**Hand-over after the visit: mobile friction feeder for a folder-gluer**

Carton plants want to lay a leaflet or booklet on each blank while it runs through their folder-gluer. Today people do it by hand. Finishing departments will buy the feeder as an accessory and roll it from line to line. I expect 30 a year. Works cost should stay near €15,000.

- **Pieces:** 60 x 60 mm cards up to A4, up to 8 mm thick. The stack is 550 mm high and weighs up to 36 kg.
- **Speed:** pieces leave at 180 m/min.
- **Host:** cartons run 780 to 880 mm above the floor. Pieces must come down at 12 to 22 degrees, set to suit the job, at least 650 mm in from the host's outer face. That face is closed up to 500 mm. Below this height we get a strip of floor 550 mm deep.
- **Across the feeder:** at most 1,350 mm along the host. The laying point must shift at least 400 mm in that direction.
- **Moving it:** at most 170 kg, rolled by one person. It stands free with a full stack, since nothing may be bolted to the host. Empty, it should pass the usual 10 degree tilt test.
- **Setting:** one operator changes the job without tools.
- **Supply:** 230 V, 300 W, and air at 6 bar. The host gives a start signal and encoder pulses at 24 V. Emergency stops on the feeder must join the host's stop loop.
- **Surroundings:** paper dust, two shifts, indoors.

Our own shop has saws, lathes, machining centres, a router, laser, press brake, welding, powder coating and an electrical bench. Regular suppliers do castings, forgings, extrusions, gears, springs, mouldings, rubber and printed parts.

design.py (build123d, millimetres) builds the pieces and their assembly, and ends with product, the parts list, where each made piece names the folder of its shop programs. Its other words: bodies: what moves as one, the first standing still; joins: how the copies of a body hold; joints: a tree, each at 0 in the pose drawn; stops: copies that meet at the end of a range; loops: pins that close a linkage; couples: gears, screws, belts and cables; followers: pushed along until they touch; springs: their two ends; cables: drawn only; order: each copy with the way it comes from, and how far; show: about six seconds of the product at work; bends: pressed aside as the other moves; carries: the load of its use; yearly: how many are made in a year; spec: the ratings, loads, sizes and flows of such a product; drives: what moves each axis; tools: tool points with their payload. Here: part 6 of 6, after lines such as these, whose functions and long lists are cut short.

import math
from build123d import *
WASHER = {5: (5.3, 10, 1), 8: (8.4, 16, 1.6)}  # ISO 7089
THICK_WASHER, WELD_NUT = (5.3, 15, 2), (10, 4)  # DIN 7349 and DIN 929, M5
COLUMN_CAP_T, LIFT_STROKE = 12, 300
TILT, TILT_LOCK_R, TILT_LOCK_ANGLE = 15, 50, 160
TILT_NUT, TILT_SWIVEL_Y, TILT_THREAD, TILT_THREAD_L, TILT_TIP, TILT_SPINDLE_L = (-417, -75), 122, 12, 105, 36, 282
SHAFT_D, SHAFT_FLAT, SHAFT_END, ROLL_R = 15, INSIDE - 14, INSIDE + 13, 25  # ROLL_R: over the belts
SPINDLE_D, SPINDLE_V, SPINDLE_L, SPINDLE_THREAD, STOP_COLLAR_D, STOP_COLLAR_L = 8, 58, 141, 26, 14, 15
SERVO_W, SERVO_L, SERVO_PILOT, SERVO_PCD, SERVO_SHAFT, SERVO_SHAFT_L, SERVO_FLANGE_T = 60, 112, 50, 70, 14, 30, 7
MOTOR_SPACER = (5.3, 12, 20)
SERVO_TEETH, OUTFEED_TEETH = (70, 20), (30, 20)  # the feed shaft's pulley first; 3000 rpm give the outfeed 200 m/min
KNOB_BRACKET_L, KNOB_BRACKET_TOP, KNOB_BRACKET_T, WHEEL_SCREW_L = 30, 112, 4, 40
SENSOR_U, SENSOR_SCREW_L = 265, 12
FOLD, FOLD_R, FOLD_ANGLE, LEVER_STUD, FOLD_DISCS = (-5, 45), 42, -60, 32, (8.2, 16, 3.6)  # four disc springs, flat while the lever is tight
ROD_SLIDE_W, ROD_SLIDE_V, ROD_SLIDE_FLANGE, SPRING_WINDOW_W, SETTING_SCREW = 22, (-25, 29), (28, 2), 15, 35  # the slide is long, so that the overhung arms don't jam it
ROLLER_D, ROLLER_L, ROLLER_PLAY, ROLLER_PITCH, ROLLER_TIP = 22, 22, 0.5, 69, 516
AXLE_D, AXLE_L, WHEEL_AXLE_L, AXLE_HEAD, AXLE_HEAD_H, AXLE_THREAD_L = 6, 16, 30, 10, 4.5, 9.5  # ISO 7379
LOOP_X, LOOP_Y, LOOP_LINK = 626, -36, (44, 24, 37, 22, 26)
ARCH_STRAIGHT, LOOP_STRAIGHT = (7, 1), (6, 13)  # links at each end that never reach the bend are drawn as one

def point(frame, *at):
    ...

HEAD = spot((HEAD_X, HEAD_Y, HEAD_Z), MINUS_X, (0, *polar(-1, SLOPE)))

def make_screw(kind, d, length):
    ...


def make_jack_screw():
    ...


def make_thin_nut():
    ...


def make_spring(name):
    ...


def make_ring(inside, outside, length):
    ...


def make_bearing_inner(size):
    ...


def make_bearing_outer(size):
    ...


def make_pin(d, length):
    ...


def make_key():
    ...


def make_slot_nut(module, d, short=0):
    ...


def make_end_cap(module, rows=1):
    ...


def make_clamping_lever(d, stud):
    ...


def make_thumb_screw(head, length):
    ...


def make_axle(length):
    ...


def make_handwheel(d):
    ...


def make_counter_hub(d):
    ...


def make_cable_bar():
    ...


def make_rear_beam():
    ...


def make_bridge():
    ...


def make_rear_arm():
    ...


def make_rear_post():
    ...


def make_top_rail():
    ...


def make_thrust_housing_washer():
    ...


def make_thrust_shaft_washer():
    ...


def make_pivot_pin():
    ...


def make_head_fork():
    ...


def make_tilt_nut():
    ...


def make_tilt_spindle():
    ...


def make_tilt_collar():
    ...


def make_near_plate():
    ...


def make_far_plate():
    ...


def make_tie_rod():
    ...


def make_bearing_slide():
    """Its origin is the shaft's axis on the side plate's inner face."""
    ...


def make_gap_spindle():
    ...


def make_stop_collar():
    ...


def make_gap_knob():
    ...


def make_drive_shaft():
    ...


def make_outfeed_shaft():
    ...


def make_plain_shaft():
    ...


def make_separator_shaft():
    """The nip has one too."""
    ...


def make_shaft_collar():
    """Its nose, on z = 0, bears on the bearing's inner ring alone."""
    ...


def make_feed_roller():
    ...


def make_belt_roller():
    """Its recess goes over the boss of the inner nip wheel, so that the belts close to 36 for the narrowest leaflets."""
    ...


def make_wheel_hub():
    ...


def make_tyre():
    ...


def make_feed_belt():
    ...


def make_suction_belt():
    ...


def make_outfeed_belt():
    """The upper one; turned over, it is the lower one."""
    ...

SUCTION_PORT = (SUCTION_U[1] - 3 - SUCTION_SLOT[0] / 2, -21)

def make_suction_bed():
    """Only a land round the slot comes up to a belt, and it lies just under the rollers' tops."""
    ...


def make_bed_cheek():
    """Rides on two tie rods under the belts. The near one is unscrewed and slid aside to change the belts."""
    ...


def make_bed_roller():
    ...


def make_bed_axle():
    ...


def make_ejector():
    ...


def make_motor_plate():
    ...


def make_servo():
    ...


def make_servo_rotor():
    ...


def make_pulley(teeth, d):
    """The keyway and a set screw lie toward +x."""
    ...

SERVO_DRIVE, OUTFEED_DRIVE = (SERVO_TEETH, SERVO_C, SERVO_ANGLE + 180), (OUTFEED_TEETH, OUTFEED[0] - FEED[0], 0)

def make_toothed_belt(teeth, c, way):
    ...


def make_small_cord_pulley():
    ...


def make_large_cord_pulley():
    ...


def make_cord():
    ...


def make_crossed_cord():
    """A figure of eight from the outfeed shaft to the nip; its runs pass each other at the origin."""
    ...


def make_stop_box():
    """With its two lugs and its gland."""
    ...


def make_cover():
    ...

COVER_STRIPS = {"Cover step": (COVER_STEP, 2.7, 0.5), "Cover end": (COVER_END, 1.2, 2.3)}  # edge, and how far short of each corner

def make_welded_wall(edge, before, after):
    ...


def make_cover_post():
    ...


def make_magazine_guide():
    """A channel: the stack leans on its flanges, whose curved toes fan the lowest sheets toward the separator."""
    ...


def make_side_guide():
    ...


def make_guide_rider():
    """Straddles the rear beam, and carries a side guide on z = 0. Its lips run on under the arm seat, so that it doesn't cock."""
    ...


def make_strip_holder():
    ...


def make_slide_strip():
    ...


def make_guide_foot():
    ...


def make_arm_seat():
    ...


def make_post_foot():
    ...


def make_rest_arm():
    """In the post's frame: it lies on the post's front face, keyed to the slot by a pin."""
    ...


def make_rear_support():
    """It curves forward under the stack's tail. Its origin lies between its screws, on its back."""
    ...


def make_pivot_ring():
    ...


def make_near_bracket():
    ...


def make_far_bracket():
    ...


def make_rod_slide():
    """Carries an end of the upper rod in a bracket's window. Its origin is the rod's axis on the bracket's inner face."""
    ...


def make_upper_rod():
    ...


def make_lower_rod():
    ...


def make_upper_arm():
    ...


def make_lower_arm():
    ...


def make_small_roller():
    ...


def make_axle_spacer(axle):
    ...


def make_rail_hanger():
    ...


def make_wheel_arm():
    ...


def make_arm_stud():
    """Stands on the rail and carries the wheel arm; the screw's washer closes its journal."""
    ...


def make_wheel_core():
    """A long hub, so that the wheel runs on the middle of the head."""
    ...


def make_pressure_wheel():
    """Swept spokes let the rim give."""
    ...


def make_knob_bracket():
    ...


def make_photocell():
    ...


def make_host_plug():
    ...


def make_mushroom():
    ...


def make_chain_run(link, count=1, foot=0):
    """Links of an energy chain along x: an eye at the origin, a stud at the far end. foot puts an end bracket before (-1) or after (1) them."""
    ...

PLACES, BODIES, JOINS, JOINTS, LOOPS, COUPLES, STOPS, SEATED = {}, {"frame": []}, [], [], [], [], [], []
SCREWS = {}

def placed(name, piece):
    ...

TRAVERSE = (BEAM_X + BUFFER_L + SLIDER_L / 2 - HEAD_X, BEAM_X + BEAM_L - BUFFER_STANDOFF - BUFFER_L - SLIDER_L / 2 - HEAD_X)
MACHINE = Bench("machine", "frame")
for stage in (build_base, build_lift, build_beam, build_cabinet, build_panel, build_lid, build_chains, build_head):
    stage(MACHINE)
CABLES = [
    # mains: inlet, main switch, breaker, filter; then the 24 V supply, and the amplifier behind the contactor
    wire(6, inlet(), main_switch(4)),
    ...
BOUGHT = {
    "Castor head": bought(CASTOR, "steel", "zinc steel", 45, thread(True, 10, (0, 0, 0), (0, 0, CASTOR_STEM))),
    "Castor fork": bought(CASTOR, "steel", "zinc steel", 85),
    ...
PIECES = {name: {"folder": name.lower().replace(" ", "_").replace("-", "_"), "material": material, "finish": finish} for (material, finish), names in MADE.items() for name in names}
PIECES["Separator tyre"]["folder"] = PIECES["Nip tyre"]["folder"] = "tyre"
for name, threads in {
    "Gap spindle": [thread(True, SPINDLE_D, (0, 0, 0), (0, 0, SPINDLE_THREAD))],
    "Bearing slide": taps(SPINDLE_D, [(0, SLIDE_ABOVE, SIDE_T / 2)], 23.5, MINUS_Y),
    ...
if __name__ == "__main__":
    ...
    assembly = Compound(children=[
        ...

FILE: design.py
        *placed("Hanging chain moving end", make_chain_run(LOOP_LINK, LOOP_STRAIGHT[1], 1)),  # Hanging chain moving end
        *placed("Host plug", make_host_plug()),  # Host plug
        *placed("Far side plate", make_far_plate()),  # Far side plate
        *placed("Bearing 6002 outer ring", make_bearing_outer(6002)),  # Bearing 6002 outer ring
        *placed("Bearing 6002 inner ring", make_bearing_inner(6002)),  # Bearing 6002 inner ring
        *placed("Bearing slide", make_bearing_slide()),  # Bearing slide
        *placed("Jack screw", make_jack_screw()),  # Jack screw
        *placed("Jack nut", make_thin_nut()),  # Jack nut
        *placed("Gap spring", make_spring("Gap spring")),  # Gap spring
        *placed("Nip spring", make_spring("Nip spring")),  # Nip spring
        *placed("Pivot ring", make_pivot_ring()),  # Pivot ring
        *placed("Far outfeed bracket", make_far_bracket()),  # Far outfeed bracket
        *placed("Rod slide", make_rod_slide()),  # Rod slide
        *placed("Hold-down spring", make_spring("Hold-down spring")),  # Hold-down spring
        *placed("Lower rod", make_lower_rod()),  # Lower rod
        *placed("Upper rod", make_upper_rod()),  # Upper rod
        *placed("Thick washer", make_ring(*THICK_WASHER)),  # Thick washer
        *placed("Lower arm", make_lower_arm()),  # Lower arm
        *placed("Small roller", make_small_roller()),  # Small roller
        *placed("Bearing 6x17 outer ring", make_bearing_outer("6x17")),  # Bearing 6x17 outer ring
        *placed("Bearing 6x17 inner ring", make_bearing_inner("6x17")),  # Bearing 6x17 inner ring
        *placed("Roller spacer", make_axle_spacer(AXLE_L)),  # Roller spacer
        *placed("Roller axle", make_axle(AXLE_L)),  # Roller axle
        *placed("Upper arm", make_upper_arm()),  # Upper arm
        *placed("Bridge", make_bridge()),  # Bridge
        *placed("Rear beam", make_rear_beam()),  # Rear beam
        *placed("Short slot nut", make_slot_nut(40, 5, 11)),  # Short slot nut
        *placed("Head fork", make_head_fork()),  # Head fork
        *placed("Tilt nut", make_tilt_nut()),  # Tilt nut
        *placed("Tie rod", make_tie_rod()),  # Tie rod
        *placed("Bed cheek", make_bed_cheek()),  # Bed cheek
        *placed("Bed roller", make_bed_roller()),  # Bed roller
        *placed("Bed axle", make_bed_axle()),  # Bed axle
        *placed("Suction bed", make_suction_bed()),  # Suction bed
        *placed("Ejector", make_ejector()),  # Ejector
        *placed("Drive shaft", make_drive_shaft()),  # Drive shaft
        *placed("Outfeed shaft", make_outfeed_shaft()),  # Outfeed shaft
        *placed("Feed roller", make_feed_roller()),  # Feed roller
        *placed("Shaft collar", make_shaft_collar()),  # Shaft collar
        *placed("Plain shaft", make_plain_shaft()),  # Plain shaft
        *placed("Feed belt", make_feed_belt()),  # Feed belt
        *placed("Suction belt", make_suction_belt()),  # Suction belt
        *placed("Wheel hub", make_wheel_hub()),  # Wheel hub
        *placed("Nip tyre", make_tyre()),  # Nip tyre
        *placed("Belt roller", make_belt_roller()),  # Belt roller
        *placed("Separator shaft", make_separator_shaft()),  # Separator shaft
        *placed("Separator tyre", make_tyre()),  # Separator tyre
        *placed("Outfeed belt", make_outfeed_belt()),  # Outfeed belt
        *placed("Near outfeed bracket", make_near_bracket()),  # Near outfeed bracket
        *placed("Near side plate", make_near_plate()),  # Near side plate
        *placed("Clamping lever", make_clamping_lever(8, LEVER_STUD)),  # Clamping lever
        *placed("Disc springs", make_ring(*FOLD_DISCS)),  # Disc springs
        *placed("Motor spacer", make_ring(*MOTOR_SPACER)),  # Motor spacer
        *placed("Motor plate", make_motor_plate()),  # Motor plate
        *placed("Servo motor", make_servo()),  # Servo motor
        *placed("Servo rotor", make_servo_rotor()),  # Servo rotor
        *placed("Small cord pulley", make_small_cord_pulley()),  # Small cord pulley
        *placed("Large cord pulley", make_large_cord_pulley()),  # Large cord pulley
        *placed("Round belt", make_cord()),  # Round belt
        *placed("Crossed belt", make_crossed_cord()),  # Crossed belt
        *placed("Key", make_key()),  # Key
        *placed("Pulley 70", make_pulley(SERVO_TEETH[0], SHAFT_D)),  # Pulley 70
        *placed("Servo pulley", make_pulley(SERVO_TEETH[1], SERVO_SHAFT)),  # Servo pulley
        *placed("Servo belt", make_toothed_belt(*SERVO_DRIVE)),  # Servo belt
        *placed("Pulley 30", make_pulley(OUTFEED_TEETH[0], SHAFT_D)),  # Pulley 30
        *placed("Pulley 20", make_pulley(OUTFEED_TEETH[1], SHAFT_D)),  # Pulley 20
        *placed("Outfeed drive belt", make_toothed_belt(*OUTFEED_DRIVE)),  # Outfeed drive belt
        *placed("Stop collar", make_stop_collar()),  # Stop collar

        *placed("Gap spindle", make_gap_spindle()),  # Gap spindle
        *placed("Counter hub 8", make_counter_hub(SPINDLE_D)),  # Counter hub 8
        *placed("Gap knob", make_gap_knob()),  # Gap knob
        *placed("Magazine guide", make_magazine_guide()),  # Magazine guide
        *placed("Guide foot", make_guide_foot()),  # Guide foot
        *placed("Strip holder", make_strip_holder()),  # Strip holder
        *placed("Slide strip", make_slide_strip()),  # Slide strip
        *placed("Rear arm", make_rear_arm()),  # Rear arm
        *placed("Post cap", make_end_cap(30)),  # Post cap
        *placed("Arm seat", make_arm_seat()),  # Arm seat
        *placed("Guide rider", make_guide_rider()),  # Guide rider
        *placed("Side guide", make_side_guide()),  # Side guide
        *placed("Guide thumb screw", make_thumb_screw(22, 45)),  # Guide thumb screw
        *placed("Rear post", make_rear_post()),  # Rear post
        *placed("Post foot", make_post_foot()),  # Post foot
        *placed("Rest arm", make_rest_arm()),  # Rest arm
        *placed("Rear support", make_rear_support()),  # Rear support
        *placed("Small clamping lever", make_clamping_lever(5, 20)),  # Small clamping lever
        *placed("Top rail", make_top_rail()),  # Top rail
        *placed("Rail hanger", make_rail_hanger()),  # Rail hanger
        *placed("Cable bar", make_cable_bar()),  # Cable bar
        *placed("Top rail cap", make_end_cap(20)),  # Top rail cap
        *placed("Photocell", make_photocell()),  # Photocell
        *placed("Knob bracket", make_knob_bracket()),  # Knob bracket
        *placed("Arm stud", make_arm_stud()),  # Arm stud
        *placed("Wheel arm", make_wheel_arm()),  # Wheel arm
        *placed("Wheel core", make_wheel_core()),  # Wheel core
        *placed("Pressure wheel", make_pressure_wheel()),  # Pressure wheel
        *placed("Wheel axle", make_axle(WHEEL_AXLE_L)),  # Wheel axle
        *placed("Wheel spacer", make_axle_spacer(WHEEL_AXLE_L)),  # Wheel spacer
        *placed("Wheel thumb screw", make_thumb_screw(18, WHEEL_SCREW_L)),  # Wheel thumb screw
        *placed("Rail thumb screw", make_thumb_screw(22, 20)),  # Rail thumb screw
        *placed("Hold-down thumb screw", make_thumb_screw(18, SETTING_SCREW)),  # Hold-down thumb screw
        *placed("Sensor thumb screw", make_thumb_screw(18, SENSOR_SCREW_L)),  # Sensor thumb screw
        *placed("Stop box", make_stop_box()),  # Stop box
        *placed("Box mushroom", make_mushroom()),  # Box mushroom
        *placed("Pivot pin", make_pivot_pin()),  # Pivot pin
        *placed("Tilt collar", make_tilt_collar()),  # Tilt collar
        *placed("Tilt spindle", make_tilt_spindle()),  # Tilt spindle
        *placed("Thrust bearing race", make_thrust_housing_washer()),  # Thrust bearing race
        *placed("Thrust bearing washer", make_thrust_shaft_washer()),  # Thrust bearing washer
        *placed("Tilt handwheel", make_handwheel(TILT_THREAD)),  # Tilt handwheel
        *placed("Cover post", make_cover_post()),  # Cover post
        *placed("Red cover", make_cover()),  # Red cover
        *placed("Cover step", make_welded_wall(*COVER_STRIPS["Cover step"])),  # Cover step
        *placed("Cover end", make_welded_wall(*COVER_STRIPS["Cover end"])),  # Cover end
        *placed("Button screw M3x6", make_screw("Button", 3, 6)),  # Button screw M3x6
        *placed("Button screw M3x10", make_screw("Button", 3, 10)),  # Button screw M3x10
        *placed("Button screw M4x6", make_screw("Button", 4, 6)),  # Button screw M4x6
        *placed("Button screw M4x8", make_screw("Button", 4, 8)),  # Button screw M4x8
        *placed("Button screw M4x10", make_screw("Button", 4, 10)),  # Button screw M4x10
        *placed("Button screw M4x12", make_screw("Button", 4, 12)),  # Button screw M4x12
        *placed("Button screw M5x10", make_screw("Button", 5, 10)),  # Button screw M5x10
        *placed("Button screw M5x12", make_screw("Button", 5, 12)),  # Button screw M5x12
        *placed("Button screw M6x12", make_screw("Button", 6, 12)),  # Button screw M6x12
        *placed("Button screw M8x12", make_screw("Button", 8, 12)),  # Button screw M8x12
        *placed("Button screw M8x20", make_screw("Button", 8, 20)),  # Button screw M8x20
        *placed("Cap screw M4x10", make_screw("Cap", 4, 10)),  # Cap screw M4x10
        *placed("Cap screw M4x25", make_screw("Cap", 4, 25)),  # Cap screw M4x25
        *placed("Cap screw M4x55", make_screw("Cap", 4, 55)),  # Cap screw M4x55
        *placed("Cap screw M5x12", make_screw("Cap", 5, 12)),  # Cap screw M5x12
        *placed("Cap screw M5x16", make_screw("Cap", 5, 16)),  # Cap screw M5x16
        *placed("Cap screw M5x20", make_screw("Cap", 5, 20)),  # Cap screw M5x20
        *placed("Cap screw M5x25", make_screw("Cap", 5, 25)),  # Cap screw M5x25
        *placed("Cap screw M5x40", make_screw("Cap", 5, 40)),  # Cap screw M5x40
        *placed("Cap screw M6x20", make_screw("Cap", 6, 20)),  # Cap screw M6x20
        *placed("Cap screw M6x35", make_screw("Cap", 6, 35)),  # Cap screw M6x35
        *placed("Cap screw M8x16", make_screw("Cap", 8, 16)),  # Cap screw M8x16
        *placed("Cap screw M8x20", make_screw("Cap", 8, 20)),  # Cap screw M8x20
        *placed("Cap screw M8x25", make_screw("Cap", 8, 25)),  # Cap screw M8x25
        *placed("Cap screw M8x30", make_screw("Cap", 8, 30)),  # Cap screw M8x30
        *placed("Cap screw M8x40", make_screw("Cap", 8, 40)),  # Cap screw M8x40
        *placed("Cap screw M8x70", make_screw("Cap", 8, 70)),  # Cap screw M8x70
        *placed("Countersunk screw M4x10", make_screw("Countersunk", 4, 10)),  # Countersunk screw M4x10
        *placed("Countersunk screw M5x20", make_screw("Countersunk", 5, 20)),  # Countersunk screw M5x20
        *placed("Countersunk screw M5x25", make_screw("Countersunk", 5, 25)),  # Countersunk screw M5x25
        *placed("Countersunk screw M6x12", make_screw("Countersunk", 6, 12)),  # Countersunk screw M6x12
        *placed("Countersunk screw M6x20", make_screw("Countersunk", 6, 20)),  # Countersunk screw M6x20
        *placed("Countersunk screw M6x25", make_screw("Countersunk", 6, 25)),  # Countersunk screw M6x25
        *placed("Countersunk screw M6x30", make_screw("Countersunk", 6, 30)),  # Countersunk screw M6x30
        *placed("Countersunk screw M8x25", make_screw("Countersunk", 8, 25)),  # Countersunk screw M8x25
        *placed("Countersunk screw M8x30", make_screw("Countersunk", 8, 30)),  # Countersunk screw M8x30
        *placed("Set screw M3x3", make_screw("Set", 3, 3)),  # Set screw M3x3
        *placed("Set screw M4x3", make_screw("Set", 4, 3)),  # Set screw M4x3
        *placed("Set screw M4x4", make_screw("Set", 4, 4)),  # Set screw M4x4
        *placed("Set screw M4x5", make_screw("Set", 4, 5)),  # Set screw M4x5
        *placed("Set screw M5x6", make_screw("Set", 5, 6)),  # Set screw M5x6
        *placed("Set screw M6x6", make_screw("Set", 6, 6)),  # Set screw M6x6
        *placed("Set screw M6x8", make_screw("Set", 6, 8)),  # Set screw M6x8
        *placed("Set screw M8x8", make_screw("Set", 8, 8)),  # Set screw M8x8
        *placed("Dowel pin 4x20", make_pin(4, 20)),  # Dowel pin 4x20
        *placed("Dowel pin 6x12", make_pin(6, 12)),  # Dowel pin 6x12
        *placed("Dowel pin 6x16", make_pin(6, 16)),  # Dowel pin 6x16
        *placed("Slot nut 20", make_slot_nut(20, 5)),  # Slot nut 20
        *placed("Slot nut 30", make_slot_nut(30, 5)),  # Slot nut 30
        *placed("Slot nut 40", make_slot_nut(40, 8)),  # Slot nut 40
        *placed("Washer M5", make_ring(*WASHER[5])),  # Washer M5
        *placed("Washer M8", make_ring(*WASHER[8])),  # Washer M8
    ])

product = {
    "name": "Mobile friction feeder for a folder-gluer",
    "yearly": 30,
    "pieces": {**PIECES, **BOUGHT, **SCREWS},
    "bodies": BODIES,
    "joins": JOINS,
    "joints": JOINTS,
    "stops": [
        {"joint": "lift", "at": 0, "between": ["Column plate-1", "Column cap-1"]},
        {"joint": "lift", "at": LIFT_STROKE, "between": ["Lift nut-1", "Stop washer-1"]},
        {"joint": "traverse", "at": TRAVERSE[0], "between": ["Slider-1", "Buffer-1"]},
        {"joint": "traverse", "at": TRAVERSE[1], "between": ["Slider-1", "Buffer-3"]},
        *[{"joint": "tilt", "at": at, "between": ["Far side plate-1", "Clamping lever-3"]} for at in (-TILT, TILT)],
        *[{"joint": "fold", "at": at, "between": ["Far outfeed bracket-1", "Clamping lever-1"]} for at in FOLD],
        *STOPS,
    ],
    "loops": LOOPS,
    "couples": COUPLES,
    "followers": [{"joint": "wheel arm", "between": ["Wheel arm-1", "Wheel thumb screw-1"], "toward": 1}],
    "bends": [[f"Outfeed belt-{k}", other] for k in (3, 4) for other in BODIES["nip shaft"] if other.startswith(("Belt roller", "Separator shaft", "Set screw M6"))]
    + [["Round belt-1", "Large cord pulley-1"]] + [["Crossed belt-1", other] for other in BODIES["nip shaft"] if other.startswith(("Small cord pulley", "Separator shaft", "Set screw M4"))],
    "springs": SEATED,
    "drives": [
        {"joint": "lift", "by": ["Lift motor-1", "Lift motor shaft-1"], "rated": 3300, "peak": 5000, "speed": 10},  # both columns together, 3 N m each on a 4 mm lead at 35 %; one motor is named for the two
        {"joint": "feed", "by": ["Servo motor-1", "Servo rotor-1"], "rated": 4.4, "peak": 13, "speed": 5140},  # 1.27 and 3.8 N m at 3000 rpm, through 20 to 70 teeth
    ],
    "tools": [{"on": "Suction bed-1", "at": point(HEAD, SUCTION_PORT[0], 0, 0), "payload_kg": 36}, {"on": "Lower arm-1", "at": point(HEAD, ROLLER_TIP, 0, 0), "payload_kg": 0.6}],  # the stack, and one booklet at the tip
    # Its mass centre lies inside the front castors however they trail: by 125 empty, by 78 with the full 36 kg stack, and by 58 with that stack tilted fully forward.
    # At work the castors are locked trailing toward the outfeed, which adds 44. Empty and lowered it then stands at 19 degrees; wheeled outfeed first, at 14.6.
    # Supply rails:
    #   230 V AC, 6 A: inlet, main switch, breaker, filter. It feeds the 24 V supply and, behind the contactor, the servo amplifier (2.8 A, 8.5 A peak).
    #   24 V DC, 10 A: power supply to terminal block. It feeds PLC, safety relay, interface board, panel and, behind the contactor, the lift controller (2 x 3.5 A).
    # Servo and its encoder: amplifier, 8 mm hybrid cable through the standing chain. The PLC commands the amplifier.
    # Lift motors and their encoders: lift controller, two 4 mm cables. Limit switches: lift controller, two 3 mm cables. The screws lock themselves.
    # Air: plug, regulator, valve, 6 mm hose through the hanging chain, ejector on the suction bed.
    # Stop loop, two channels in series: the button on the panel (4 mm, through the post), that on the head (4 mm, through the hanging chain) and the host's.
    #   It opens the safety relay, whose contactor cuts amplifier and lift controller. Only the blue button resets it, through the contactor's mirror contact.
    # Earth: inlet to the stud in the rear wall, and from there to lid, chassis and stand.
    # Touch panel: supply and Ethernet, 5 mm cable through the post. Buttons, their lamps and the beacon: PLC inputs and outputs, 6 mm cable to the panel's terminal strip.
    # Host's start barrier and encoder: 6 mm lead to the interface board's isolated inputs, then to the PLC. Two pairs of that lead close the stop loop.
    "cables": CABLES,
    "order": MACHINE.steps,
    "show": [
        {"move": {"lift": 180, "traverse": 150}, "seconds": 1.6},
        {"move": {"tilt": -10, "gap": 1}, "seconds": 0.9},
        {"move": {"feed": 720}, "seconds": 0.8},
        {"move": {"feed": 1440}, "seconds": 0.8},
        {"move": {"feed": 2160}, "seconds": 0.8},
        {"move": {"lift": 0, "traverse": 0, "tilt": 0, "gap": 0}, "seconds": 1.6},
    ],
    "carries": [{"on": ["Suction bed-1"], "newtons": 350}],
    "spec": {"grams": 140000, "volts": 230, "watts": 300},
}
